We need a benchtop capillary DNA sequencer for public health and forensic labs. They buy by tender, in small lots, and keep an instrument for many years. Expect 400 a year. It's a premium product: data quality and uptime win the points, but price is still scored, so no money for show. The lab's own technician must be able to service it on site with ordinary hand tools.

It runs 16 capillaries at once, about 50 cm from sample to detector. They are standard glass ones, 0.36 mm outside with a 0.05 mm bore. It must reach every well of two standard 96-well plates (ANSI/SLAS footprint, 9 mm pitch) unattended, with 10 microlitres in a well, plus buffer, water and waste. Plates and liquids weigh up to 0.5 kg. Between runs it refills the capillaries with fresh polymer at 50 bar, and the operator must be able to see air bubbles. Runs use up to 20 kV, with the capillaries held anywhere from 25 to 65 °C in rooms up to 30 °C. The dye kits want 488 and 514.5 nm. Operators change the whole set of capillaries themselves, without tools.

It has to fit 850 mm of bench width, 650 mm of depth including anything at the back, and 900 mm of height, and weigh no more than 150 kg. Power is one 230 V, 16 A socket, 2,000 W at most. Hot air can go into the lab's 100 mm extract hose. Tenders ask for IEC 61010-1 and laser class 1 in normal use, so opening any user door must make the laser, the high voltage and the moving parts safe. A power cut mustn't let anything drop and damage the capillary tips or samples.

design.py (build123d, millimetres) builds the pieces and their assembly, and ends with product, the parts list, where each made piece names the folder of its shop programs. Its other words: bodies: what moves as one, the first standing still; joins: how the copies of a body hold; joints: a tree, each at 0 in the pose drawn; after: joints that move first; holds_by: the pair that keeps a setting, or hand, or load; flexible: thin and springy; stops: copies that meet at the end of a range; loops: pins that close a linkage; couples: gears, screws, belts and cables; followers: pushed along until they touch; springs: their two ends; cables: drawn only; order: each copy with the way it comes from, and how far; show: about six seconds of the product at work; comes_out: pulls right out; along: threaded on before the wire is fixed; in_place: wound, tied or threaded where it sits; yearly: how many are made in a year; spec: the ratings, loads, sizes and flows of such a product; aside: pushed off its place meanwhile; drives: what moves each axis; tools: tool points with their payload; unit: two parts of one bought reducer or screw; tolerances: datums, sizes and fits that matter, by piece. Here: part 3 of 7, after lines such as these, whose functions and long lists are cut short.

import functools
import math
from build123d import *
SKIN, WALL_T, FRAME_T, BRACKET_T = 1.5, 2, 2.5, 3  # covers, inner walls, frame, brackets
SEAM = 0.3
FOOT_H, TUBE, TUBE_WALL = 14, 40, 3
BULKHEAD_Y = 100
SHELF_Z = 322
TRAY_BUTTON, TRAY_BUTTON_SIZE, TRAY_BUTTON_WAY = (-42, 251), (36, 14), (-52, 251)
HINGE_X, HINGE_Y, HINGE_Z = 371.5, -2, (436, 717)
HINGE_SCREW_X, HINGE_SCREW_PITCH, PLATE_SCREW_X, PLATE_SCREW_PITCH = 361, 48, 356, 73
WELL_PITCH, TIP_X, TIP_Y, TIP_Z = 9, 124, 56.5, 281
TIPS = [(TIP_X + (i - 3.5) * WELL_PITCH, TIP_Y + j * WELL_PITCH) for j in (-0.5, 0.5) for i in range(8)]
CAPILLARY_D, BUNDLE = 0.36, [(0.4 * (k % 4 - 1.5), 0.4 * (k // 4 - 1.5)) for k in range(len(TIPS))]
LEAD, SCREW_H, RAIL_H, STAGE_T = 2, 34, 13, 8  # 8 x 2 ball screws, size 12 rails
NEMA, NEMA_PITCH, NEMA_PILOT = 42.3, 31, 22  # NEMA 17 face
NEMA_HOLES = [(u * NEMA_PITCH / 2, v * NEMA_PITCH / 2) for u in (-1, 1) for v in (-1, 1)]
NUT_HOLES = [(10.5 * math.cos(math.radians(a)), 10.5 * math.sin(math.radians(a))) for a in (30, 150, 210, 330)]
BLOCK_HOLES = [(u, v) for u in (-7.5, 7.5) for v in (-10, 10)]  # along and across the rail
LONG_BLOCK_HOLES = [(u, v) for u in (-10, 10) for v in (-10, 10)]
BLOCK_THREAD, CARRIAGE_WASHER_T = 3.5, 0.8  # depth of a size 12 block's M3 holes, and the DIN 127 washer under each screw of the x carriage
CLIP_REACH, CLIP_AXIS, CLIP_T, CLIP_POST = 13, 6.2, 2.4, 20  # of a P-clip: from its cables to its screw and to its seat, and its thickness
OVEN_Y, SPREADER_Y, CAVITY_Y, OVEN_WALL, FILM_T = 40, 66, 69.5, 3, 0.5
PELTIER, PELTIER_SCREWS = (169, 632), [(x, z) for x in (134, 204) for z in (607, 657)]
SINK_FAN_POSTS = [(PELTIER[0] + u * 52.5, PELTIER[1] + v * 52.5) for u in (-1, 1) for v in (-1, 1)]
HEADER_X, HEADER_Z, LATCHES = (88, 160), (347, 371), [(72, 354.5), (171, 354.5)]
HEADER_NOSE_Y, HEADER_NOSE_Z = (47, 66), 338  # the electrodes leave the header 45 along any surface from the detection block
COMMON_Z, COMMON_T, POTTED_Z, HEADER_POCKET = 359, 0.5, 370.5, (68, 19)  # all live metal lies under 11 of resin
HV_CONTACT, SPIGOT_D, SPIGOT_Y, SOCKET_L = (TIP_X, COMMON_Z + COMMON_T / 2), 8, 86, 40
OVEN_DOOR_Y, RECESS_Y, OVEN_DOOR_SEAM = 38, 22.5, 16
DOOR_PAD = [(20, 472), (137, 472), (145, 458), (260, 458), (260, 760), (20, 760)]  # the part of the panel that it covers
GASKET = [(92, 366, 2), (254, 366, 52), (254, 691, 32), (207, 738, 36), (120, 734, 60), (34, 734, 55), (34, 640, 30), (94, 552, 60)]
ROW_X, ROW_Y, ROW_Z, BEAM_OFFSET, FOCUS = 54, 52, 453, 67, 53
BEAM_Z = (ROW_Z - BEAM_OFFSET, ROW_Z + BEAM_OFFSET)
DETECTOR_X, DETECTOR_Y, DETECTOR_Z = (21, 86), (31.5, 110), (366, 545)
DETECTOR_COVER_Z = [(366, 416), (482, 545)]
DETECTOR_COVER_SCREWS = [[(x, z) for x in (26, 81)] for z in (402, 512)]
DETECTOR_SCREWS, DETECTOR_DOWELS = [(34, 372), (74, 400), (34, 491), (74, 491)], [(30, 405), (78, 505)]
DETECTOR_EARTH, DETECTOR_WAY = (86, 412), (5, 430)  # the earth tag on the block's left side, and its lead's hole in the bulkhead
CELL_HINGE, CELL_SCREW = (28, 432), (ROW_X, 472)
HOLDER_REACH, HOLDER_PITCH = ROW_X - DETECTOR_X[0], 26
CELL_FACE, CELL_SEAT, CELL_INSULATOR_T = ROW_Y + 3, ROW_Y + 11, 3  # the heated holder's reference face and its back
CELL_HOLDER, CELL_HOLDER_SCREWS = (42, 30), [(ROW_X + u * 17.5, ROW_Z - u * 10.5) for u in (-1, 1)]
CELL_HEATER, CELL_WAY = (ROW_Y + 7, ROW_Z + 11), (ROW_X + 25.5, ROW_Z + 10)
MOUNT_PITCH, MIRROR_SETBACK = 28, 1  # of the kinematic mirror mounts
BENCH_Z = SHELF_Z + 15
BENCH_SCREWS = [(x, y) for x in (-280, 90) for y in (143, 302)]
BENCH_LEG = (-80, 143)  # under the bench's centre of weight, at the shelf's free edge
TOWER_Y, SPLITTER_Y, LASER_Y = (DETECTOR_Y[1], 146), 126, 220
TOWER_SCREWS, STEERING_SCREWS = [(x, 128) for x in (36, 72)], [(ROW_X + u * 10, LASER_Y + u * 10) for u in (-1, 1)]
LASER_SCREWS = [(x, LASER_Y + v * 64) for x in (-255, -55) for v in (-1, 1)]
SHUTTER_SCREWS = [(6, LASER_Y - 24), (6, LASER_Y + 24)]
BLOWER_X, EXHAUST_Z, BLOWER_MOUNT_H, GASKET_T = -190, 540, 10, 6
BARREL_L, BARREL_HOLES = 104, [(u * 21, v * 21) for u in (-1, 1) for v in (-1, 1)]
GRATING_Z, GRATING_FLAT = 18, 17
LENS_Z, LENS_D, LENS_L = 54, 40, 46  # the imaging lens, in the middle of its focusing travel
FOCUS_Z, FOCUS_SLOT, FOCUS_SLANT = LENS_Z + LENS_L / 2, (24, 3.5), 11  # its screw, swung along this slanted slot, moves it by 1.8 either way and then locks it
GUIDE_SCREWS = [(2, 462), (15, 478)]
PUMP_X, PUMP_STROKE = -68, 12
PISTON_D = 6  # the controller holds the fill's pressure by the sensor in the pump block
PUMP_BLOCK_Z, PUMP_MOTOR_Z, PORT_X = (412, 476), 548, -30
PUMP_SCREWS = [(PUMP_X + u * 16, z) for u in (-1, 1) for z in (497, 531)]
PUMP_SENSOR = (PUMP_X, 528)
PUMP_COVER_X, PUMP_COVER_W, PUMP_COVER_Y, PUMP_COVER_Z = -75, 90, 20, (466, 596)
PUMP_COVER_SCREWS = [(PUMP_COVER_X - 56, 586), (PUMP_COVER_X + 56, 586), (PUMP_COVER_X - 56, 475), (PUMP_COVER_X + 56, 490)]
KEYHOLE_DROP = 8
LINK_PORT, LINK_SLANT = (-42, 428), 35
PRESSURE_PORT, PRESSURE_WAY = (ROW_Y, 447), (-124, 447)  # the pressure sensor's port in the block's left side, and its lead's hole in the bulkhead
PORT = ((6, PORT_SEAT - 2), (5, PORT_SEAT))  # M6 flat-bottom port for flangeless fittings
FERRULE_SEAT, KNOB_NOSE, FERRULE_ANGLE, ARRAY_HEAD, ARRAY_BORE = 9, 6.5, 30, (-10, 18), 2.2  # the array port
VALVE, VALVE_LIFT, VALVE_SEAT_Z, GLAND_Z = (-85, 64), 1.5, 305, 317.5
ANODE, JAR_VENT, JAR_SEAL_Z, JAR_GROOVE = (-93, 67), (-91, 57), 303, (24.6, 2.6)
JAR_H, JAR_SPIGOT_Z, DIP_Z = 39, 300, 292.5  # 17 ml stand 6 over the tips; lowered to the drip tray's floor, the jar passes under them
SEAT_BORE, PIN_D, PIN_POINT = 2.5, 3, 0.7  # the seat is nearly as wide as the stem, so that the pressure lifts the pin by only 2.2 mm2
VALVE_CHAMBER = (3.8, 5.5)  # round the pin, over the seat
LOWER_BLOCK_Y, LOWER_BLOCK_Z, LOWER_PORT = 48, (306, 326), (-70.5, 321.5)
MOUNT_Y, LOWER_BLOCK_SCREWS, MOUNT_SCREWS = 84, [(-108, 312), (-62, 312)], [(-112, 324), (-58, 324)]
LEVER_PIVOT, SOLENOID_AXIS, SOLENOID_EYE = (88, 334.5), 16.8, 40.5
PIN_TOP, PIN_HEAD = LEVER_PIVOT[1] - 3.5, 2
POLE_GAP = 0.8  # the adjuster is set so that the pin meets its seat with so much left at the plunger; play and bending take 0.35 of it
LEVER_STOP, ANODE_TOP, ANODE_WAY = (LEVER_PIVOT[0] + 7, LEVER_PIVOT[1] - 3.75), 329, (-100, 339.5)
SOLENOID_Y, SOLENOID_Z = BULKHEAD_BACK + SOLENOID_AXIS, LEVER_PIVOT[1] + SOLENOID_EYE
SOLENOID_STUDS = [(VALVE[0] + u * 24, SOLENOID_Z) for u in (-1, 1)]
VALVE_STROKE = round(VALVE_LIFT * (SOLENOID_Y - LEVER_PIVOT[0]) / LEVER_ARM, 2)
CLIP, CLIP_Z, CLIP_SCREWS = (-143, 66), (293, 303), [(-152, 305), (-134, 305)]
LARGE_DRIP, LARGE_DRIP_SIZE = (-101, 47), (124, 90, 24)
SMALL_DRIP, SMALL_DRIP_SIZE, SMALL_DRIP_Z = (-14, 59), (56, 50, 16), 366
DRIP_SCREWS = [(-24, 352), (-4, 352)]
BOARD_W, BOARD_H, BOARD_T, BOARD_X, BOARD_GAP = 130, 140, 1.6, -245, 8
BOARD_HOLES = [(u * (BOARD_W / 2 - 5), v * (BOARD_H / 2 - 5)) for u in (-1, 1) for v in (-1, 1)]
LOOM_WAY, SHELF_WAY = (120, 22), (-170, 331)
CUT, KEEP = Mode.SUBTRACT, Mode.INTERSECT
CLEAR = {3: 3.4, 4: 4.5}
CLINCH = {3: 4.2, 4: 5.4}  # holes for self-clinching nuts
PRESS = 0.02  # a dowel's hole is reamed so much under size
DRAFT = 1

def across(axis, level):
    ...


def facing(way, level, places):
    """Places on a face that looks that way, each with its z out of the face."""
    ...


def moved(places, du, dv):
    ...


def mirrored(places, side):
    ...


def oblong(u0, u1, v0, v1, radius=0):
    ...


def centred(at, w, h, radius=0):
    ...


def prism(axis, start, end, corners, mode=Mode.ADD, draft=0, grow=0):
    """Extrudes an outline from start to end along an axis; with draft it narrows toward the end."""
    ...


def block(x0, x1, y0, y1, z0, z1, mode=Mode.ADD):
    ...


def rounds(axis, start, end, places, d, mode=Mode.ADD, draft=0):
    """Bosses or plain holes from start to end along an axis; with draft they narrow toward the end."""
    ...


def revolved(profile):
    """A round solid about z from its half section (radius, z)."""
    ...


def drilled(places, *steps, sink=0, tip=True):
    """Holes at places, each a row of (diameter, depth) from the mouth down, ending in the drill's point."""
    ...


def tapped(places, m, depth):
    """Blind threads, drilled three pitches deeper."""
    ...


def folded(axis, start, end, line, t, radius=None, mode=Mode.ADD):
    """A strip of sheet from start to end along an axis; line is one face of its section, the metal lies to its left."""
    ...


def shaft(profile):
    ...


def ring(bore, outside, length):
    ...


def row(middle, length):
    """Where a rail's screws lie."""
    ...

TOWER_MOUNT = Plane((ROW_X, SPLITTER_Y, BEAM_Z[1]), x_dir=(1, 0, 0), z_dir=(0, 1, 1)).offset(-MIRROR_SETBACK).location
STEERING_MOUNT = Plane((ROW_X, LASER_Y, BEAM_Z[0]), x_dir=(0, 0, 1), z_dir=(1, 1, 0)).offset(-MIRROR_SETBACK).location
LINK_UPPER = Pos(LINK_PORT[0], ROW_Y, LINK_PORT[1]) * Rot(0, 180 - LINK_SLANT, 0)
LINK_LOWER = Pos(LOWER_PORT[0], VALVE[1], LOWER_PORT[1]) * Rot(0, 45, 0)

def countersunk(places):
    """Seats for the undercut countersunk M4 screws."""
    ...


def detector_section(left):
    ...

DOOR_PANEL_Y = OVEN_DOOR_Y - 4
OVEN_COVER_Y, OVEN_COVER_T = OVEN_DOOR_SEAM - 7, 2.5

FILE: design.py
def make_door_panel():
    with BuildPart() as panel:
        prism("y", DOOR_PANEL_Y, DOOR_PANEL_Y + 2, GASKET, grow=-11.5)
    return panel.part


def make_oven_gasket():
    with BuildPart() as gasket:
        prism("y", OVEN_DOOR_Y, OVEN_DOOR_Y + 3, GASKET)
        prism("y", OVEN_DOOR_Y, OVEN_DOOR_Y + 3, GASKET, CUT, grow=-8)
        block(80, 110, OVEN_DOOR_Y, OVEN_DOOR_Y + 3, ROW_Z - 4, ROW_Z + 4, CUT)
    return gasket.part


def make_door_pad():
    """Insulating foam on the upper part of the panel."""
    y = DOOR_PANEL_Y + 2
    with BuildPart() as pad:
        prism("y", y, y + 3, GASKET, grow=-13)
        prism("y", y, y + 3, DOOR_PAD, KEEP)
    return pad.part


def make_exit_shield():
    with BuildPart() as shield:
        prism("y", DOOR_PANEL_Y + 2, DOOR_PANEL_Y + 3, [(106, ROW_Z - 4), (116, ROW_Z - 4), (134, ROW_Z - 15), (134, ROW_Z + 15), (116, ROW_Z + 4), (106, ROW_Z + 4)])
    return shield.part


LOCK_SEAT, LOCK_PIN_Z = RECESS_Y - OVEN_COVER_Y, 22.6
KNOB_SEAT = LOCK_SEAT + 0.8  # the wave washer's working height


def make_lock_bush():
    end = OVEN_WALL + 0.5 - LOCK_SEAT
    with BuildPart() as bush:
        add(revolved([(5.1, end), (7.6, end), (8.04, end + 0.6), (8.04, 0), (20, 0), (20, 4), (14, 7), (5.1, 7)]))
        with BuildSketch(Plane.XY.offset(end)):
            RegularPolygon(18.75, 8, major_radius=False, rotation=22.5)
        extrude(amount=7 - end, mode=KEEP)
    return bush.part


def make_lock_spindle():
    with BuildPart() as spindle:
        add(revolved([(0, -KNOB_SEAT - 10.2), (4.5, -KNOB_SEAT - 10.2), (5, -KNOB_SEAT - 9.7), (5, 7), (10.5, 7), (10.5, 26), (9, 27.5), (0, 27.5)]))
        rounds("x", -11, 11, [(0, LOCK_PIN_Z)], 4 - PRESS, CUT)
        block(-5, 5, -5, -4.2, -KNOB_SEAT - 6.7, -KNOB_SEAT - 3.3, CUT)  # notch for the knob's screw
    return spindle.part


# ================================================================ capillary array
CONTACT_D, CONTACT_L = 3, 24


def make_load_header():
    (left, right), (bottom, top), back = HEADER_X, HEADER_Z, CAVITY_Y - 0.5
    with BuildPart() as header:
        block(left, right, OVEN_Y, back, bottom, top)
        block(left, right, *HEADER_NOSE_Y, HEADER_NOSE_Z, bottom)
        prism("y", OVEN_Y - 6, OVEN_Y, oblong(64, 180, bottom, 362, 1))
        rounds("y", back, SPIGOT_Y, [HV_CONTACT], SPIGOT_D)  # plugs into the high voltage socket
        chamfer(header.edges().group_by(Axis.Y)[-1], 0.8)
        prism("z", top, COMMON_Z, centred((TIP_X, TIP_Y), *HEADER_POCKET, 3), CUT)
        drilled(facing("+z", COMMON_Z, TIPS), (3.2, COMMON_Z - HEADER_NOSE_Z - 6))  # their points lead the electrodes into the guide holes
        rounds("z", HEADER_NOSE_Z, COMMON_Z, TIPS, 0.75, CUT)
        rounds("y", OVEN_Y - 6, OVEN_Y, LATCHES, 6.2, CUT)
        drilled(facing("+y", SPIGOT_Y, [HV_CONTACT]), (CONTACT_D + 0.1, CONTACT_L + 0.5))
    return header.part


def make_common_plate():
    (w, d), end = HEADER_POCKET, SPIGOT_Y - CONTACT_L - TIP_Y
    with BuildPart() as plate:
        prism("z", 0, COMMON_T, centred((0, 0), w - 0.2, d - 0.2, 3))
        rounds("z", 0, COMMON_T, moved(TIPS, -TIP_X, -TIP_Y), 0.75, CUT)
        block(-CONTACT_D / 2 - 0.03, CONTACT_D / 2 + 0.03, end - 0.2, d, 0, COMMON_T, CUT)  # the contact is soldered in here
    return plate.part


def make_header_contact():
    """The socket's spring pin presses on its head."""
    r = CONTACT_D / 2
    return shaft([(0, -CONTACT_L), (r - 0.3, -CONTACT_L), (r, 0.3 - CONTACT_L), (r, 0), (2.5, 0), (2.5, 0.7), (2.2, 1), (0, 1)])


def make_electrode():
    """Its upper end is soldered flush with the common plate."""
    return ring(0.4, 0.7, COMMON_Z + COMMON_T - TIP_Z)


def ferrule_cone(r):
    """Where the cone that knob and ferrule share has that radius, from the block's face."""
    return r, round((3 - r) / math.tan(math.radians(FERRULE_ANGLE)) - KNOB_NOSE, 2)


def make_array_knob():
    """An M10 x 1 thread, with z = 0 at the block's face; its cone closes the ferrule on the head."""
    with BuildPart() as knob:
        add(revolved([ferrule_cone(1.7), ferrule_cone(3), (4.3, -KNOB_NOSE), (5, 0.7 - KNOB_NOSE), (5, 0.5), (4.3, 0.5), (4.3, 3), (14.5, 3), (15, 3.5), (15, 11.5), (14.5, 12), (1.7, 12)]))
        with Locations((0, 0, 7.5)):
            with PolarLocations(17, 8):
                Cylinder(4, 9, mode=CUT)
    return knob.part


def make_array_head():
    """The sleeve that the capillaries are potted in; its flange lies behind the ferrule, so that pressure can't push it out."""
    (inner, outer), r = ARRAY_HEAD, ARRAY_BORE / 2
    return shaft([(r, inner), (2.25, inner), (2.25, -FERRULE_SEAT), (1.6, -FERRULE_SEAT), (1.6, outer), (r, outer)])


def make_guide_holder():
    with BuildPart() as holder:
        prism("y", ROW_Y + 8, BULKHEAD_Y, [(-7, 445, 2), (20, 445), (20, 486), (9, 486, 2), (9, 470, 7.5), (-7, 470, 2)])
        rounds("y", ROW_Y + 8, BULKHEAD_Y, GUIDE_SCREWS, CLEAR[4], CUT)
    return holder.part


def make_array_guide():
    with BuildPart() as guide:
        prism("y", ROW_Y - 6, ROW_Y + 8, [(-7, 445), (20.5, 445), (20.5, 484), (10, 484), (10, 467, 3), (-7, 467)])
        tapped(facing("+y", ROW_Y + 8, GUIDE_SCREWS), 4, 9.5)
        block(-8, 21, ROW_Y - 6, ROW_Y + 2, ROW_Z - 4, ROW_Z + 4, CUT)
    return guide.part


# ================================================================ detection and optics
def holder_seats(way, level, places):
    """Bores for mirror holders, each with two threads."""
    drilled(facing(way, level, places), (16.05, HOLDER_REACH + 9), tip=False)
    tapped(facing(way, level, [(u, v + k * HOLDER_PITCH / 2) for u, v in places for k in (-1, 1)]), 3, 7)


def mount_screws(seat):
    return [seat * Pos(u * MOUNT_PITCH / 2, 0, 0) for u in (-1, 1)]


def make_detection_block():
    (left, right), (front, back), (bottom, top), floor = DETECTOR_X, DETECTOR_Y, DETECTOR_Z, CELL_SEAT + CELL_INSULATOR_T
    w, h = CELL_HOLDER
    with BuildPart() as body:
        prism("y", front, back, detector_section(left))
        for x0, x1 in ((left, left + 12), (right - 12, right)):  # lugs of the cell door
            prism("x", x0, x1, [(front, CELL_HINGE[1] - 3.5), (front, CELL_HINGE[1] + 3.5), (CELL_HINGE[0] - 3.5, CELL_HINGE[1] + 3.5, 3), (CELL_HINGE[0] - 3.5, CELL_HINGE[1] - 3.5, 3)])
        rounds("x", left, right, [CELL_HINGE], 2.5 - PRESS, CUT)
        block(left + 12, right - 12, front, front + 1.5, CELL_HINGE[1] - 5, CELL_HINGE[1] + 5, CUT)
        block(left, right, front, ROW_Y + 2, ROW_Z - 5, ROW_Z + 5, CUT)
        prism("y", front, floor, oblong(ROW_X - w / 2 - 1, right - 3, ROW_Z - h / 2 - 1, ROW_Z + h / 2 + 1, 6.5), CUT)
        tapped(facing("-y", floor, CELL_HOLDER_SCREWS), 3, 6)
        drilled(facing("+y", back, [(ROW_X, ROW_Z)]), (36.1, 36), (16, back - floor), tip=False)
        drilled(facing("+y", back, [(ROW_X, z) for z in BEAM_Z]), (8, back - ROW_Y), tip=False)
        for way, end in (("+z", top), ("-z", bottom)):
            drilled(facing(way, end, [(ROW_X, ROW_Y)]), (10.05, abs(end - ROW_Z) - FOCUS), (9, abs(end - ROW_Z) - h / 2), sink=11, tip=False)
        holder_seats("-x", left, [(ROW_Y, z) for z in BEAM_Z])
        tapped(facing("-y", front, DETECTOR_COVER_SCREWS[0] + DETECTOR_COVER_SCREWS[1] + [CELL_SCREW]), 3, 6)
        tapped(facing("+y", back, DETECTOR_SCREWS), 4, 10)
        drilled(facing("+y", back, DETECTOR_DOWELS), (4 - PRESS, 8), tip=False)
        rounds("y", floor, back, [CELL_WAY], 6, CUT)  # the heater's leads
        tapped(facing("-x", left, [DETECTOR_EARTH]), 4, 9)
    return body.part


def make_cell_holder():
    """Only this piece is heated; the cell lies on the floor of its recess."""
    (w, h), front = CELL_HOLDER, ROW_Y + 1
    left, right, bottom, top = ROW_X - w / 2, ROW_X + w / 2, ROW_Z - h / 2, ROW_Z + h / 2
    with BuildPart() as holder:
        prism("y", front, CELL_SEAT, [(left, bottom, 5.5), (right, bottom, 1), (right, top, 1), (left, top, 5.5)])
        prism("y", front, CELL_FACE, centred((ROW_X, ROW_Z), 26, 26, 4), CUT)
        rounds("y", front, CELL_SEAT, [(ROW_X, ROW_Z)], 14, CUT)
        rounds("y", front, CELL_SEAT, CELL_HOLDER_SCREWS, CLEAR[3], CUT)
        drilled(facing("+x", right, [CELL_HEATER]), (4.1, 30))
    return holder.part


def make_cell_insulator():  # with the screws it passes 0.2 W/K, so 8 W keep the cell at 65 C
    back = CELL_SEAT + CELL_INSULATOR_T
    with BuildPart() as plate:
        prism("y", CELL_SEAT, back, centred((ROW_X, ROW_Z), *CELL_HOLDER, 5.5))
        prism("y", CELL_SEAT, back, centred((ROW_X, ROW_Z), 26, 22, 4), CUT)
        rounds("y", CELL_SEAT, back, CELL_HOLDER_SCREWS, CLEAR[3], CUT)
    return plate.part


def detector_cover(k):
    with BuildPart() as cover:
        prism("y", DETECTOR_Y[0] - SKIN, DETECTOR_Y[0], oblong(*DETECTOR_X, *DETECTOR_COVER_Z[k], 1))
        drilled(facing("-y", DETECTOR_Y[0] - SKIN, DETECTOR_COVER_SCREWS[k]), (3.8, 3), sink=5.6, tip=False)
    return cover.part


def make_lower_detector_cover():
    return detector_cover(0)


def make_upper_detector_cover():
    return detector_cover(1)


def make_hinge_strip():
    with BuildPart() as strip:
        block(*DETECTOR_X, DETECTOR_Y[0] - SKIN, DETECTOR_Y[0], DETECTOR_COVER_Z[0][1] + SEAM, CELL_HINGE[1] - 5)
    return strip.part


CELL_PADS, PAD_SEAT = [(ROW_X + u * 7.5, ROW_Z) for u in (-1, 1)], ROW_Y - 2.7

def make_cell_door():
    (left, right), face, (y, z) = DETECTOR_X, DETECTOR_Y[0], CELL_HINGE
    with BuildPart() as door:
        block(left, right, face - 6.5, face, z - 3, 481)
        for x0, x1 in ((left - 1, left + 12.2), (right - 12.2, right + 1)):
            block(x0, x1, face - 7, face + 1, z - 5, z + 7, CUT)
        for way, x in (("-x", left + 12.2), ("+x", right - 12.2)):
            drilled(facing(way, x, [CELL_HINGE]), (2.6, 7))
        rounds("y", face - 7, face, [CELL_SCREW], CLEAR[3], CUT)
        for at in CELL_PADS:  # the beam passes between them
            prism("y", face, PAD_SEAT, centred(at, 8, 8, 1))
    return door.part


def make_cell_pad():  # squeezed by a quarter, it presses the cell on its reference face
    with BuildPart() as pad:
        prism("z", 0, 4, centred((0, 0), 8, 8, 1))
    return pad.part


def make_mirror_holder():
    """z = 0 is the flange's seat; the blade's face, which looks along x, lies a mirror's thickness behind the axis."""
    with BuildPart() as holder:
        add(revolved([(0, 2.5), (16.5, 2.5), (16.5, 0), (8, 0), (8, -HOLDER_REACH - 7.5), (7.5, -HOLDER_REACH - 8), (0, -HOLDER_REACH - 8)]))
        for x0, x1 in ((-9, -3.5), (-1, 9)):  # the blade is thin enough for a slanted beam to pass its hole
            block(x0, x1, -9, 9, -HOLDER_REACH - 9, 8 - HOLDER_REACH, CUT)
        rounds("x", -9, 0, [(0, -HOLDER_REACH)], 9, CUT)
        with PolarLocations(HOLDER_PITCH / 2, 4, start_angle=45):
            Hole(CLEAR[3] / 2, 3)
    return holder.part


def make_optical_base():
    with BuildPart() as base:
        prism("z", SHELF_Z, BENCH_Z, [(-310, 134, 4), (10, 134, 10), (10, TOWER_Y[0], 4), (102, TOWER_Y[0], 4), (102, 312, 4), (-310, 312, 4)])
        rounds("z", SHELF_Z, BENCH_Z, BENCH_SCREWS + [BENCH_LEG], CLEAR[4], CUT)
        rounds("z", SHELF_Z, BENCH_Z, LASER_SCREWS + SHUTTER_SCREWS, 4, CUT)
        drilled(facing("-z", SHELF_Z, TOWER_SCREWS + STEERING_SCREWS), (8, 5), (CLEAR[4], 15))
    return base.part


def make_beam_tower():
    (front, back), seat = TOWER_Y, TOWER_MOUNT.position
    with BuildPart() as tower:
        prism("x", *DETECTOR_X, [(front, BENCH_Z), (back, BENCH_Z), (back, seat.Z + seat.Y - back), (front + 3, seat.Z + seat.Y - front - 3), (front, seat.Z + seat.Y - front - 3)])
        prism("y", front, SPLITTER_Y + 4, oblong(ROW_X - 5, ROW_X + 5, BEAM_Z[0] - 5, BEAM_Z[1] + 5, 4.5), CUT)
        rounds("y", front, back, [(ROW_X, ROW_Z)], 34, CUT)
        drilled(facing("+y", back, [(ROW_X, BEAM_Z[0])]), (12.1, 5), (8, 20), tip=False)
        holder_seats("-x", DETECTOR_X[0], [(SPLITTER_Y, BEAM_Z[0])])
        tapped(mount_screws(TOWER_MOUNT), 3, 7)
        rounds("y", front, back, DETECTOR_SCREWS, CLEAR[4], CUT)
        drilled(facing("-y", front, DETECTOR_DOWELS), (4.05, 8), sink=5)
        rounds("y", front, back, [CELL_WAY], 6, CUT)
        tapped(facing("+y", back, moved(BARREL_HOLES, ROW_X, ROW_Z)), 4, 8)
        tapped(facing("-z", BENCH_Z, TOWER_SCREWS), 4, 10)
    return tower.part


def make_steering_block():
    half = 18
    with BuildPart() as body:
        block(ROW_X - half, ROW_X + half, LASER_Y - half, LASER_Y + half, BENCH_Z, BEAM_Z[0] + half)
        with Locations(STEERING_MOUNT):
            Box(2 * half + 2, 4 * half, 2 * half, align=(Align.CENTER, Align.CENTER, Align.MIN), mode=CUT)
        tapped(mount_screws(STEERING_MOUNT), 3, 7)
        drilled(facing("-y", LASER_Y - half, [(ROW_X, BEAM_Z[0])]) + facing("-x", ROW_X - half, [(LASER_Y, BEAM_Z[0])]), (12.1, 5), (8, half + 4), tip=False)
        tapped(facing("-z", BENCH_Z, STEERING_SCREWS), 4, 10)
    return body.part


def make_long_beam_tube():
    return ring(10, 12, LASER_Y - 18 - TOWER_Y[1] + 9)


def make_short_beam_tube():
    return ring(10, 12, 24)


def make_spectrograph_barrel():
    end = BARREL_L
    with BuildPart() as barrel:
        add(revolved([(15, 0), (34.5, 0), (34.5, 6), (24, 6), (24, end - 0.5), (23.5, end), (20.05, end), (20.05, LENS_Z - 2), (18.05, LENS_Z - 2), (18.05, 18), (16.05, 18), (16.05, 6), (15, 6)]))
        rounds("z", 0, 6, BARREL_HOLES, CLEAR[4], CUT)
        rounds("z", 0, 6, [(CELL_WAY[0] - ROW_X, ROW_Z - CELL_WAY[1])], 6, CUT)  # the cell heater's leads
        rounds("y", -GRATING_FLAT, -25, [(0, GRATING_Z + 12)], 3, CUT)  # a screw on the grating's flat turns its lines along the row
        with BuildSketch(across("y", 0)):
            with Locations((0, FOCUS_Z)):
                SlotOverall(*FOCUS_SLOT, rotation=FOCUS_SLANT)
        extrude(amount=25, mode=CUT)
    return barrel.part


# ================================================================ polymer pump
PUMP_HOLES, PUMP_BLOCK_SCREWS = moved(NEMA_HOLES, PUMP_X, ROW_Y), [(PUMP_X + u * 16, ROW_Y + v * 8.5) for u in (-1, 1) for v in (-1, 1)]
PUMP_SHELF_Z, CARRIER_Z, TRAP_Z = PUMP_BLOCK_Z[1] + 10, (500, 531), 469.5
MAIN_SEAL_Z, SEAL_D, SEAL_GROOVE = PUMP_BLOCK_Z[1] - 10, PISTON_D + 6, 5  # the groove of a 6 x 12 x 4 rod seal
TRAP_D, TRAP_TOP = 18, PUMP_BLOCK_Z[1] + SEAL_GROOVE  # the trap ring reaches from the block into the frame, and centres one on the other


def make_pump_frame():
    bottom, top, web = PUMP_BLOCK_Z[1], PUMP_MOTOR_Z, BULKHEAD_Y - 12
    with BuildPart() as frame:
        prism("x", PUMP_X - 23, PUMP_X + 23, [(30, bottom), (BULKHEAD_Y, bottom), (BULKHEAD_Y, top), (30, top), (30, top - 6), (web, top - 6, 7), (web, PUMP_SHELF_Z, 7), (30, PUMP_SHELF_Z)])
        rounds("z", top - 6, top, PUMP_HOLES, 3, CUT)
        rounds("z", top - 6, top, PUMP_BLOCK_SCREWS, 6, CUT)  # the key passes here
        rounds("z", bottom, PUMP_SHELF_Z, PUMP_BLOCK_SCREWS, CLEAR[3], CUT)
        rounds("z", top - 6, top, [(PUMP_X, ROW_Y)], NEMA_PILOT + 0.05, CUT)
        drilled(facing("-z", bottom, [(PUMP_X, ROW_Y)]), (TRAP_D, TRAP_TOP - bottom), (PISTON_D + 0.6, PUMP_SHELF_Z - bottom), sink=TRAP_D + 1, tip=False)
        prism("y", web, BULKHEAD_Y, oblong(PUMP_X - 2.6, PUMP_X + 2.6, 517 - PUMP_STROKE - 3.5, 517 + 3.5, 2.55), CUT)  # guides the carrier's pin
        rounds("y", web, BULKHEAD_Y, PUMP_SCREWS, 4, CUT)
        rounds("y", web, BULKHEAD_Y, [PUMP_SENSOR], 8, CUT)
    return frame.part


def make_piston_carrier():
    height = CARRIER_Z[1] - CARRIER_Z[0]
    with BuildPart() as carrier:
        add(revolved([(PISTON_D / 2 + 0.05, 0), (6, 0), (6, 6), (10.9, 6), (10.9, height), (5.25, height), (5.25, 10.5), (0, 10.5), (0, 8), (PISTON_D / 2 + 0.05, 8)]))
        tapped(facing("+z", height, [(-8, 0), (8, 0)]), 3, 9)
        drilled(facing("+y", 10.9, [(0, 17)]), (5 - PRESS, 7), tip=False)
    return carrier.part


def make_pump_block():
    bottom, top = PUMP_BLOCK_Z
    run = math.tan(math.radians(LINK_SLANT))
    axis = [(PUMP_X, ROW_Y)]
    with BuildPart() as body:
        prism("y", ROW_Y - 20, ROW_Y + 20, [(-90, top), (-90, bottom, 14), (-54, bottom), (-54, LINK_PORT[1] - 12 * run, 6.5), (PORT_X, LINK_PORT[1] + 12 * run), (PORT_X, top - 12), (-46, top - 12, 6.5), (-46, top)])
        drilled(facing("+z", top, axis), (TRAP_D, top - MAIN_SEAL_Z), sink=TRAP_D + 1.4, tip=False)  # trap ring
        drilled(facing("+z", MAIN_SEAL_Z, axis), (SEAL_D, SEAL_GROOVE), (PISTON_D + 0.6, 22), sink=SEAL_D + 1.4, tip=False)  # main seal and chamber
        drilled(facing("-z", bottom, axis), (10, 12), (9, 16), (4.2, 33), tip=False)  # check valve, M10 x 1
        drilled(facing("+x", PORT_X, [(ROW_Y, ROW_Z)]), (10, FERRULE_SEAT - 1.5), (9, FERRULE_SEAT), (4.6, FERRULE_SEAT + 2), (3.8, PORT_X - PUMP_X - 2), tip=False)  # array port, M10 x 1
        drilled([LINK_UPPER], *PORT, (2.5, 29.5))
        drilled(facing("-y", ROW_Y - 20, [(PUMP_X, 447)]), *PORT, (2.5, 19), tip=False)
        drilled(facing("-x", -90, [PRESSURE_PORT]), *PORT, (2.5, 21), tip=False)  # pressure sensor
        drilled(facing("-y", ROW_Y - 20, [(PUMP_X, TRAP_Z)]) + facing("-x", -90, [(ROW_Y, TRAP_Z)]), *PORT, (2, 15), tip=False)  # they flush the water trap
        tapped(facing("+z", top, PUMP_BLOCK_SCREWS), 3, 7)
    return body.part


TRAP_GROOVES, TRAP_GROOVE = (TRAP_Z - MAIN_SEAL_Z, 7.5), (15.6, 2.1)  # for the water and for the O-ring


def make_trap_ring():  # backs the main seal, guides the piston between the seals and houses the second
    (root, wide), length, r, bore, seat = TRAP_GROOVE, TRAP_TOP - MAIN_SEAL_Z, TRAP_D / 2 - 0.02, PISTON_D / 2 + 0.05, SEAL_D / 2
    grooves = [p for z in TRAP_GROOVES for p in ((r, z - wide / 2), (root / 2, z - wide / 2), (root / 2, z + wide / 2), (r, z + wide / 2))]
    with BuildPart() as spacer:
        add(revolved([(bore, 0), (r, 0), *grooves, (r, length), (seat + 0.5, length), (seat, length - 0.5), (seat, length - SEAL_GROOVE), (bore, length - SEAL_GROOVE)]))
        rounds("x", -TRAP_D / 2, TRAP_D / 2, [(0, TRAP_GROOVES[0])], 1.9, CUT)
    return spacer.part


def make_pump_cover():
    t, (bottom, top), x, w, y = SKIN, PUMP_COVER_Z, PUMP_COVER_X, PUMP_COVER_W / 2, PUMP_COVER_Y
    wall = BULKHEAD_Y - t
    with BuildPart() as cover:
        folded("z", bottom, top - t, [(x - w - 20, wall), (x - w, wall), (x - w, y + 18), (x - w + 18, y), (x + w - 18, y), (x + w, y + 18), (x + w, wall), (x + w + 20, wall)], t)
        block(x + w - 5, x + w + 25, y + 22, BULKHEAD_Y + 1, bottom - 1, 480, CUT)
        rounds("y", wall, BULKHEAD_Y, PUMP_COVER_SCREWS, CLEAR[3], CUT)
        for u, v in PUMP_COVER_SCREWS[:2]:  # it hangs on its upper screws by keyholes
            block(u - CLEAR[3] / 2, u + CLEAR[3] / 2, wall, BULKHEAD_Y, v - KEYHOLE_DROP, v, CUT)
            rounds("y", wall, BULKHEAD_Y, [(u, v - KEYHOLE_DROP)], 6.5, CUT)
    return cover.part


def make_pump_cover_top():
    top, x, w, y = PUMP_COVER_Z[1], PUMP_COVER_X, PUMP_COVER_W / 2, PUMP_COVER_Y
    with BuildPart() as lid:
        prism("z", top - SKIN, top, [(x - w, BULKHEAD_Y), (x - w, y + 18, 3), (x - w + 18, y, 3), (x + w - 18, y, 3), (x + w, y + 18, 3), (x + w, BULKHEAD_Y)])
    return lid.part


# ================================================================ buffer valve, anode and drip trays
def make_valve_mount():
    with BuildPart() as mount:
        prism("y", MOUNT_Y - 3, BULKHEAD_Y, oblong(-121, -49, 304, 343, 1.5))
        block(-121, -49, MOUNT_Y - 3, MOUNT_Y, LOWER_BLOCK_Z[0], 343, CUT)  # leaves a ledge, on which the lower block bears the closing force
        prism("y", MOUNT_Y, BULKHEAD_Y, centred((VALVE[0], LEVER_PIVOT[1] - 0.5), 8.4, 13, 2.8), CUT)
        tapped(facing("-y", MOUNT_Y, LOWER_BLOCK_SCREWS), 4, 10.5)
        tapped(facing("+y", BULKHEAD_Y, MOUNT_SCREWS), 4, 9.5)
        drilled(facing("+x", -49, [LEVER_PIVOT, LEVER_STOP]) + facing("-x", -121, [LEVER_PIVOT, LEVER_STOP]), (4.5, 26), (2.45, 36), tip=False)
        rounds("y", MOUNT_Y, BULKHEAD_Y, [ANODE_WAY], 2.5, CUT)
    return mount.part


def make_lower_block():
    (bottom, top), (x, z), nose, groove = LOWER_BLOCK_Z, LOWER_PORT, DIP_Z + 0.5, ring(JAR_GROOVE[0], 30, JAR_GROOVE[1])
    with BuildPart() as body:
        prism("y", LOWER_BLOCK_Y, MOUNT_Y, [(-114, bottom), (-56, bottom), (-56, z - 5.5), (x + 5.5, z - 5.5, 6.5), (x - 4.5, top), (-114, top)])
        rounds("z", bottom, JAR_SPIGOT_Z, [VALVE], 27.6)  # the jar slips over this
        rounds("z", JAR_SPIGOT_Z, nose, [VALVE], 12)
        with Locations((*VALVE, JAR_SEAL_Z - JAR_GROOVE[1] / 2)):
            add(groove, mode=CUT)
        drilled(facing("+z", top, [VALVE]), (10, 6.8), (9, top - GLAND_Z), (6.1, top - GLAND_Z + 2.1), (PIN_D + 0.1, top - VALVE_SEAT_Z), tip=False)  # gland M10 x 1, O-ring, pin
        drilled(facing("-z", nose, [VALVE]), (6, VALVE_SEAT_Z - nose - 2), (5, VALVE_SEAT_Z - nose), (VALVE_CHAMBER[0], VALVE_SEAT_Z + VALVE_CHAMBER[1] - nose), tip=False)  # dip tube, M6
        drilled([LINK_LOWER], *PORT, (2.5, 20))
        rounds("y", LOWER_BLOCK_Y, MOUNT_Y, LOWER_BLOCK_SCREWS, CLEAR[4], CUT)
        rounds("z", top, JAR_SPIGOT_Z, [ANODE], 3.6, CUT)  # the anode is potted here
        rounds("z", top, JAR_SPIGOT_Z, [JAR_VENT], 3, CUT)
    return body.part


def make_dip_tube():
    """Its upper end is the valve's soft seat; it screws out from below to be renewed.

    The lever's 37 N, less 6 of the spring and 11 of the pump's 50 bar, press the seat with 9 MPa, and with 7 when the coil is warm.
    """
    top, r = VALVE_SEAT_Z - DIP_Z, SEAT_BORE / 2
    with BuildPart() as tube:
        add(revolved([(r, 0), (2.5, 0), (3, 0.5), (3, top - 4.1), (2.4, top - 3.5), (2.4, top), (PIN_D / 2, top), (r, top - PIN_D / 2 + r)]))
        block(-3, 3, -0.55, 0.55, 0, 1.2, CUT)
    return tube.part


def make_valve_pin():
    """z = 0 is the tip of its 90 degree point."""
    head, r = PIN_TOP - VALVE_SEAT_Z + PIN_POINT - VALVE_LIFT, PIN_D / 2
    return shaft([(0, 0), (r - PIN_POINT, 0), (r, PIN_POINT), (r, head - PIN_HEAD), (4.5, head - PIN_HEAD), (4.5, head - 0.5), (4, head), (0, head)])


def make_valve_lever():
    y, z = LEVER_PIVOT
    with BuildPart() as lever:
        block(VALVE[0] - 4, VALVE[0] + 4, VALVE[1] - 3.5, y + 18, z - 2.5, z + 2.5)
        rounds("z", z - 2.5, z + 2.5, [VALVE], 3, CUT)  # for the adjuster
        block(VALVE[0] - 1.6, VALVE[0] + 1.6, y + 18, SOLENOID_Y + 4, z - 2.5, z + 2.5)
        rounds("x", VALVE[0] - 4, VALVE[0] + 4, [LEVER_PIVOT], 2.6, CUT)
        with BuildSketch(across("x", VALVE[0])):
            with Locations((SOLENOID_Y, z)):
                SlotOverall(3.7, 2.7)
        extrude(amount=4, both=True, mode=CUT)
    return lever.part


def make_anode_jar():
    with BuildPart() as jar:
        rounds("z", JAR_H, 0, [(0, 0)], 32, draft=DRAFT)
        fillet(jar.edges().sort_by(Axis.Z)[0], 3)
        rounds("z", JAR_H, 2, [(0, 0)], 28, CUT, draft=0.5)
        chamfer(jar.edges().group_by(Axis.Z)[-1].sort_by(SortBy.LENGTH)[0], 0.5)
    return jar.part


def make_bottle_clip():
    (x, y), (low, high) = CLIP, CLIP_Z
    with BuildPart() as clip:
        block(x - 16, x + 16, MOUNT_Y, BULKHEAD_Y, low, 312)
        block(x - 16, x + 16, BULKHEAD_Y - 7, BULKHEAD_Y, 277, low)  # set back, so that the drip tray lifts straight out
        block(x - 16, x + 16, y, MOUNT_Y, low, high)  # its neck is filled
        rounds("z", low, high, [CLIP], 32)
        rounds("z", low, high, [CLIP], 28, CUT)
        block(x - 12, x + 12, y - 17, y, low, high, CUT)
        tapped(facing("+y", BULKHEAD_Y, CLIP_SCREWS), 4, 9.5)
    return clip.part


def drip_tray(size, rim, skirt, corner, blend):
    """z = 0 is the edge of its skirt; corner and blend are the radii of the dish's corners and round its floor."""
    w, d, h = size
    plan = centred((0, 0), w, d, rim + corner)
    with BuildPart(mode=Mode.PRIVATE) as dish:
        prism("z", skirt, skirt - h + 1.5, plan, draft=8, grow=-rim)
        fillet(dish.edges().group_by(Axis.Z)[0], blend)
    with BuildPart() as tray:
        prism("z", 0, skirt, plan, draft=8)
        fillet(tray.edges().group_by(Axis.Z)[-1], 1.5)
        prism("z", 0, skirt - 1.5, plan, CUT, draft=8, grow=-1.5)
        prism("z", skirt - 1, skirt - h, plan, draft=8, grow=1.5 - rim)
        fillet(tray.edges().group_by(Axis.Z)[0], blend + 1.5)
        add(dish.part, mode=CUT)
    return tray.part


def make_large_drip_tray():
    return drip_tray(LARGE_DRIP_SIZE, 8, 6, 7, 3)


def make_small_drip_tray():
    return drip_tray(SMALL_DRIP_SIZE, 5.5, 5, 4, 1.5)


def make_drip_bracket():
    (x, y), (w, d, _) = SMALL_DRIP, SMALL_DRIP_SIZE
    with BuildPart() as bracket:
        folded("x", x - 15, x + 15, [(BULKHEAD_Y, SMALL_DRIP_Z - 20), (BULKHEAD_Y, SMALL_DRIP_Z), (y, SMALL_DRIP_Z)], BRACKET_T)
        prism("z", SMALL_DRIP_Z - BRACKET_T, SMALL_DRIP_Z, centred(SMALL_DRIP, w, d, 7))
        prism("z", SMALL_DRIP_Z - BRACKET_T, SMALL_DRIP_Z, centred(SMALL_DRIP, w - 8.5, d - 8.5, 3), CUT)
        rounds("y", BULKHEAD_Y - BRACKET_T, BULKHEAD_Y, DRIP_SCREWS, CLEAR[3], CUT)
    return bracket.part


def make_port_plug():
    """Shuts the array port while no array is fitted."""
    return shaft([(0, 0), (9, 0), (9, 6), (8, 7), (5, 7), (5, 14), (2, 14), (2, 19), (0, 19)])


# ================================================================ circuit boards
def bare_board():
    with BuildPart() as board:
        prism("z", 0, BOARD_T, centred((0, 0), BOARD_W, BOARD_H))
        rounds("z", 0, BOARD_T, BOARD_HOLES, 3.2, CUT)
    return board.part


def make_controller_board():
    return bare_board()


def make_power_board():
    return bare_board()


def make_driver_board():
    return bare_board()


# ================================================================ standard parts and bought units
def cross_recess(top, size):
    with Locations((0, 0, top)):
        Box(size, size / 4.5, size / 2, mode=CUT)
        Box(size / 4.5, size, size / 2, mode=CUT)


def shank(m, length):
    return [(0, -length), (0.4 * m, -length), (m / 2, 0.1 * m - length)]


@functools.cache
def cap_screw(m, length):  # ISO 4762
    head, key = {3: (5.5, 2.5), 4: (7, 3)}[m]
    with BuildPart() as screw:
        add(revolved(shank(m, length) + [(m / 2, 0), (head / 2, 0), (head / 2, 0.9 * m), (head / 2 - 0.1 * m, m), (0, m)]))
        with BuildSketch(Plane.XY.offset(m)):
            RegularPolygon(key / 2, 6, major_radius=False)
        extrude(amount=-0.55 * m, mode=CUT)
    return screw.part


@functools.cache
def pan_screw(m, length):  # ISO 7045
    head, high = {2.9: (5.5, 2.4), 3: (5.6, 2.4), 4: (8, 3.1)}[m]
    with BuildPart() as screw:
        add(revolved(shank(m, length) + [(m / 2, 0), (head / 2, 0), (head / 2, 0.45 * high), (0.3 * head, high), (0, high)]))
        cross_recess(high, m)
    return screw.part


@functools.cache
def sunk_screw(m, length):
    head, under = {3: (5.6, 0.9), 4: (7.6, 1.1)}[m]
    with BuildPart() as screw:
        add(revolved(shank(m, length) + [(m / 2, -under), (head / 2 - under, -under), (head / 2, 0), (0, 0)]))
        cross_recess(0, m)
    return screw.part


@functools.cache
def set_screw(m, length):  # ISO 4026
    with BuildPart() as screw:
        add(revolved(shank(m, length) + [(m / 2, 0), (0, 0)]))
        with BuildSketch():
            RegularPolygon(m / 4, 6, major_radius=False)
        extrude(amount=-2, mode=CUT)
    return screw.part


def pin(d, length):
    return shaft([(0, 0), (0.4 * d, 0), (d / 2, 0.15 * d), (d / 2, length - 0.15 * d), (0.4 * d, length), (0, length)])


def hexagon(flats, z0, z1):
    with BuildSketch(Plane.XY.offset(z0)) as section:
        RegularPolygon(flats / 2, 6, major_radius=False)
    extrude(section.sketch, z1 - z0)


def hexagon_nut(m, flats, high):
    with BuildPart() as nut:
        hexagon(flats, 0, high)
        rounds("z", 0, high, [(0, 0)], m, CUT)
    return nut.part


def clinch_nut(m):
    body, high = {3: (6.3, 1.5), 4: (7.9, 2)}[m]
    return shaft([(m / 2, -0.9), (CLINCH[m] / 2, -0.9), (CLINCH[m] / 2, 0), (body / 2, 0), (body / 2, high), (m / 2, high)])


def make_cable_clip():
    """Lies on z = 0, and the cables run along y."""
    with BuildPart() as clip:
        rounds("y", -5, 5, [(0, CLIP_AXIS)], 2 * CLIP_AXIS)
        block(0, CLIP_REACH + 5, -5, 5, 0, CLIP_T)
        rounds("y", -5, 5, [(0, CLIP_AXIS)], 10, CUT)
        rounds("z", 0, CLIP_T, [(CLIP_REACH, 0)], 4.4, CUT)
    return clip.part


def make_loom_grommet():
    hole = centred((0, 0), *LOOM_WAY, 8)
    with BuildPart() as grommet:
        prism("z", -WALL_T, 0, hole)
        prism("z", 0, 1.5, hole, grow=2)
        prism("z", -WALL_T, 1.5, hole, CUT, grow=-1.5)
    return grommet.part


def o_ring(middle, cord):
    with BuildPart() as seal:
        Torus(middle / 2, cord / 2)
    return seal.part


def make_rod_seal():  # its lips are drawn 0.25 into rod and groove, and spread by 0.4 when free
    """Its heel lies on z = 0, and its lips open toward +z."""
    section = [(0.1, 0), (2.9, 0), (2.95, 1.4), (3.25, 2.6), (3.25, 3.4), (2.85, 4), (2.2, 4), (1.5, 2.2), (0.8, 4), (0.15, 4), (-0.25, 3.4), (-0.25, 2.6), (0.05, 1.4)]
    return shaft(moved(section, PISTON_D / 2, 0))


def make_potting():
    with BuildPart() as resin:
        prism("z", COMMON_Z + COMMON_T, POTTED_Z, centred((TIP_X, TIP_Y), *HEADER_POCKET, 3))
        rounds("z", COMMON_Z, POTTED_Z, TIPS, CAPILLARY_D, CUT)
        rounds("y", SPIGOT_Y - CONTACT_L, CAVITY_Y, [HV_CONTACT], CONTACT_D, CUT)
    return resin.part


def make_head_potting():
    with BuildPart() as resin:
        rounds("z", *ARRAY_HEAD, [(0, 0)], ARRAY_BORE)
        rounds("z", *ARRAY_HEAD, BUNDLE, CAPILLARY_D, CUT)
    return resin.part


def make_ferrule():
    return shaft([(1.6, -FERRULE_SEAT), (3.8, -FERRULE_SEAT), ferrule_cone(3.8), ferrule_cone(1.9), (1.6, ferrule_cone(1.9)[1])])


def make_high_voltage_contact():
    """Its spring pin is drawn pushed in by 2 of its 3 mm, where it presses with 4 N."""
    pin = SPIGOT_Y + 1 - CAVITY_Y
    return shaft([(5.5, 0), (8, 0), (8, SOCKET_L), (0, SOCKET_L), (0, pin), (1.5, pin), (1.5, pin + 2), (5.5, pin + 2)])


def make_contact_seal():
    """Greased, and squeezed by a fifth between the socket and the header's spigot."""
    r = SPIGOT_D / 2 - 0.35
    return shaft([(r + 0.8, 0), (5.5, 0), (5.5, 15), (r, 15), (r, 1.5)])


def make_mirror_mount():
    """One turn of an adjuster tilts the mirror by 15 mrad, and moves the focus 1.5 across the row."""
    with BuildPart() as mount:
        prism("z", 0, 3, centred((0, 0), MOUNT_PITCH + 7, 25, 2))
        prism("z", 3, 14, centred((0, 0), 21, 25, 2))
        rounds("z", 14, 22, [(-6, -8), (6, 8)], 7)
        rounds("z", 0, MIRROR_SETBACK + 1, [(0, 0)], 13, CUT)
        rounds("z", 0, 3, [(u * MOUNT_PITCH / 2, 0) for u in (-1, 1)], CLEAR[3], CUT)
    return mount.part


def make_grating():
    with BuildPart() as cell:
        rounds("z", 0, 24, [(0, 0)], 36)
        block(-18, 18, -18, -GRATING_FLAT, 0, 24, CUT)
    return cell.part


def make_imaging_lens():
    with BuildPart() as mount:
        rounds("z", 0, LENS_L, [(0, 0)], LENS_D)
        rounds("y", -LENS_D / 2, 4.5 - LENS_D / 2, [(0, LENS_L / 2)], 3, CUT)
    return mount.part


def make_blower_mount():
    return shaft([(0, -7), (2, -7), (2, 0), (7.5, 0), (7.5, BLOWER_MOUNT_H), (2, BLOWER_MOUNT_H), (2, BLOWER_MOUNT_H - 6), (0, BLOWER_MOUNT_H - 6)])


def make_wire_saddle():
    """Stands on z = 0, and the cables run along x."""
    with BuildPart() as saddle:
        prism("x", -5, 5, oblong(-30, 30, 0, 38, 3))
        prism("x", -5, 5, oblong(-28, 28, 2, 36, 2), CUT)
    return saddle.part


def make_tray_button():
    with BuildPart() as key:
        with BuildSketch():
            SlotOverall(*TRAY_BUTTON_SIZE)
        extrude(amount=2.5)
        fillet(key.edges().group_by(Axis.Z)[-1], 1.5)
        rounds("z", 0, -8, moved([TRAY_BUTTON_WAY], -TRAY_BUTTON[0], -TRAY_BUTTON[1]), 5)  # its plug
    return key.part


def post(m, flats, length, stud):
    with BuildPart() as spacer:
        hexagon(flats, 0, length)
        rounds("z", 0, -stud, [(0, 0)], m)
        rounds("z", length, length - 10, [(0, 0)], m, CUT)
    return spacer.part


def make_foot():
    return shaft([(0, -FOOT_H), (17, -FOOT_H), (20, 0), (3, 0), (3, 8), (0, 8)])


def rail_section(length, play):
    w, waist, h = 6 + play, 5 + play, 8
    half = [(w, -play), (w, 3.6), (waist, 4.6), (waist, 5.4), (w, 6.4), (w, h + play)]
    return "x", -length / 2, length / 2, half + mirrored(half, -1)[::-1]


def rail(length):
    with BuildPart() as bar:
        prism(*rail_section(length, 0))
        drilled(facing("+z", 8, [(x, 0) for x in row(0, length)]), (6, 4.5), (3.5, 8))
    return bar.part


def rail_block(steel, holes):
    with BuildPart() as carriage:
        block(-steel / 2, steel / 2, -13.5, 13.5, 3, RAIL_H)
        block(-steel / 2 - 6.5, steel / 2 + 6.5, -13.1, 13.1, 3, RAIL_H - 0.5)
        prism(*rail_section(50, 0.15), CUT)
        rounds("z", RAIL_H, RAIL_H - BLOCK_THREAD, holes, 3, CUT)
    return carriage.part


def make_rail_block():
    return rail_block(21.7, BLOCK_HOLES)


def make_long_rail_block():
    """The two of the z axis bear a tilting moment of 72 N m; the drive's 300 N at the reservoirs give 62."""
    return rail_block(32.4, LONG_BLOCK_HOLES)


def ball_screw(thread, far_journal=9):
    far_end = [(3, thread), (3, thread + far_journal)] if far_journal else []
    with BuildPart() as screw:
        add(revolved([(0, -38), (2, -38), (2, -30), (3, -30), (3, 0), (4, 0), (4, thread), *far_end, (0, thread + far_journal)]))
        block(-2, 2, 1.5, 2, -38, -31, CUT)
    return screw.part


def make_ball_nut():
    with BuildPart() as nut:
        add(revolved([(4, -4), (13.5, -4), (13.5, 0), (7, 0), (7, 12), (4, 12)]))
        block(-14, 14, -9, 9, -4, 12, KEEP)
        rounds("z", -4, 0, NUT_HOLES, CLEAR[3], CUT)
    return nut.part


def stepper_body(length):
    side = NEMA / 2
    corner = [(side, side - 4.5), (side - 4.5, side)]
    half = corner + mirrored(corner, -1)[::-1]
    prism("z", 0, -length, half + [(-u, -v) for u, v in half])
    rounds("z", 0, 2, [(0, 0)], NEMA_PILOT)
    rounds("z", 0, -4.5, NEMA_HOLES, 3, CUT)


def make_stepper():
    with BuildPart() as motor:
        stepper_body(40)
        block(-8, 8, NEMA / 2 - 1, NEMA / 2 + 6, -38, -30)  # its socket
        rounds("z", 2, -30, [(0, 0)], 5.2, CUT)
    return motor.part


def make_stepper_shaft():
    with BuildPart() as rotor:
        rounds("z", -29.8, 24, [(0, 0)], 5)
        block(-3, 3, 2, 3, 9, 24, CUT)
    return rotor.part


def make_coupling():
    with BuildPart() as coupling:
        add(revolved([(2, 0), (8, 0), (8, 7), (7, 7), (7, 14), (8, 14), (8, 21), (2.5, 21), (2.5, 9), (2, 9)]))
        rounds("y", 0, -8, [(0, 3.5), (0, 17.5)], 3, CUT)
    return coupling.part


def make_home_sensor():
    with BuildPart() as sensor:
        block(-6, 6, -6, 6, 0, 6)
        block(-20, -6, -6, 6, 0, 11.5)
        rounds("z", 0, 6, [(0, 0)], 3.2, CUT)
    return sensor.part


def make_pump_motor():
    with BuildPart() as motor:
        stepper_body(34)
        rounds("z", 0, -34, NEMA_HOLES, CLEAR[3], CUT)
        rounds("z", -34, -44, [(0, 0)], 30)  # encoder
        rounds("z", 2, -28, [(0, 0)], 8.2, CUT)
    return motor.part


def make_pump_nut():
    with BuildPart() as nut:
        add(revolved([(4, -11.5), (5.1, -11.5), (5.1, 0), (11, 0), (11, 3.5), (4, 3.5)]))
        rounds("z", 0, 3.5, [(-8, 0), (8, 0)], 3.5, CUT)
    return nut.part


def fitting(m, deep, head, high, bore):
    return shaft([(bore / 2, -deep), (m / 2, -deep), (m / 2, 0), (head / 2, 0), (head / 2, high), (bore / 2, high)])


def port_fitting(m, seat, nose, head, high, bore):
    """Its flat nose seals on the port's floor, before its head, which stands clear of the face z = 0, can touch."""
    r = m / 2 - 0.6
    return shaft([(bore / 2, -seat), (r, -seat), (r, nose - seat), (m / 2, nose - seat), (m / 2, 1), (head / 2, 1), (head / 2, high), (bore / 2, high)])


def make_solenoid():
    feet = moved(SOLENOID_STUDS, -VALVE[0], -SOLENOID_Z)
    with BuildPart() as frame:
        block(-18, 18, 0, 31, -25, 25)
        prism("y", 0, 2, centred((0, 0), 60, 20, 3))
        rounds("z", -25, 10, [(0, SOLENOID_AXIS)], 12.2, CUT)
        rounds("y", 0, 2, feet, CLEAR[4], CUT)
    return frame.part


def make_solenoid_plunger():
    end = -SOLENOID_EYE - 5.5
    with BuildPart() as plunger:
        rounds("z", end, 10 - VALVE_STROKE - POLE_GAP, [(0, SOLENOID_AXIS)], 12)
        block(-1.8, 1.8, 0, 31, end, end + 10, CUT)
        rounds("x", -6, 6, [(SOLENOID_AXIS, -SOLENOID_EYE)], 2.5, CUT)
    return plunger.part


SPRING_PIN_D = 2.5  # nominal diameter: that of the drilled hole
SPRING_PIN_L = 12  # length
SPRING_PIN_WALL = 0.5  # wall thickness
SPRING_PIN_CHAMFER = 0.5  # length of the tapered ends
SPRING_PIN_SLOT = 0.3  # slot width, fitted


def make_spring_pin_pin():
    with BuildPart() as pin:
        with Locations((0, 0, -SPRING_PIN_L / 2)):
            Cylinder(SPRING_PIN_D / 2, SPRING_PIN_L)
            chamfer(pin.edges().filter_by(GeomType.CIRCLE), SPRING_PIN_CHAMFER, 0.5 * SPRING_PIN_WALL)
            Cylinder(SPRING_PIN_D / 2 - SPRING_PIN_WALL, SPRING_PIN_L, mode=Mode.SUBTRACT)
        with Locations((0, -SPRING_PIN_D / 2, -SPRING_PIN_L / 2)):
            Box(SPRING_PIN_SLOT, SPRING_PIN_D, SPRING_PIN_L, mode=Mode.SUBTRACT)
    return pin.part

def hinge_half(way, ear, layers):
    """One half of a concealed link hinge about its pin; way is the side of y that it is let into."""
    with BuildPart() as half:
        prism("y", way * 0.5, way * (0.5 + ear), oblong(4, 17, -30, 30, 6.4))
        prism("y", way * 0.5, way * 20, oblong(6.5, 17, -14.5, 14.5, 3))
        block(3, 15.5, 0, way * 8, -10.3, 10.3, CUT)
        for z0, z1 in layers:
            rounds("z", z0, z1, [(0, 0)], 6)
            prism("z", z0, z1, [(0, way * -1.5), (12, way * -0.4), (16, way * 3), (16, way * 9), (8, way * 9), (4.5, way * 3), (0, way * 2.9)])
        countersunk(facing("-y" if way > 0 else "+y", way * 0.5, [(HINGE_X - HINGE_SCREW_X, v * HINGE_SCREW_PITCH / 2) for v in (-1, 1)]))
        rounds("y", 0, way * 7, [(HINGE_X - HINGE_SCREW_X, v * HINGE_SCREW_PITCH / 2) for v in (-1, 1)], CLEAR[4], CUT)
        rounds("z", -10, 10, [(0, 0)], 3 if way > 0 else 3.1, Mode.ADD if way > 0 else CUT)
    return half.part


def make_hinge_fixed():
    return hinge_half(1, 3, [(-10, -6.2), (-1.9, 1.9), (6.2, 10)])


def make_hinge_moving():
    return hinge_half(-1, 5, [(-6, -2.1), (2.1, 6)])


def make_door_switch():
    return shaft([(3.6, 0), (6, 0), (6, 26), (7, 26), (7, 30), (0, 30), (0, 14), (3.1, 14), (3.1, 5), (3.6, 5)])


def radial_blower(d, depth, ears, outlet):
    """Stands on z = 0, with its outlet toward that angle."""
    with BuildPart() as blower:
        rounds("z", 0, depth, [(0, 0)], d)
        with Locations(Rot(0, 0, outlet)):
            with Locations((d / 4, -0.3 * d, depth / 2)):
                Box(d / 2, 0.4 * d, depth)
        for u, v in ears:
            rounds("z", 0, depth - 3.5, [(u, v)], 7)
            rounds("z", 0, depth - 3.5, [(0.85 * u, 0.85 * v)], 7)
        rounds("z", 0, depth, ears, CLEAR[3], CUT)
        drilled(facing("+z", depth, ears), (6, 3.5), tip=False)
        rounds("z", depth, depth - 3, [(0, 0)], 0.62 * d, CUT)
        rounds("z", depth - 3, depth - 0.5, [(0, 0)], 0.5 * d)
    return blower.part


def make_axial_fan():
    with BuildPart() as fan:
        prism("z", 0, 25, centred((0, 0), 120, 120, 6))
        rounds("z", 0, 25, [(0, 0)], 114, CUT)
        rounds("z", 0, 24, [(0, 0)], 44)
        with Locations((0, 0, 1.5)):
            with PolarLocations(39, 4, start_angle=45):
                Box(40, 4, 3)
        with Locations((0, 0, 14)):
            with PolarLocations(37, 7):
                Box(36, 24, 1.5, rotation=(35, 0, 0))
        rounds("z", 0, 25, moved(SINK_FAN_POSTS, -PELTIER[0], -PELTIER[1]), CLEAR[4], CUT)
    return fan.part


def cased_unit(w, d, h, feet):
    """A boxed unit on its mounting flange."""
    reach = [max(abs(p[k]) for p in feet) + 7 for k in (0, 1)]
    with BuildPart() as unit:
        prism("z", 0, h, centred((0, 0), w, d, 3))
        prism("z", 0, 3, centred((0, 0), max(2 * reach[0], w - 8), max(2 * reach[1], d - 8), 3))
        rounds("z", 0, 3, feet, CLEAR[4], CUT)
    return unit.part
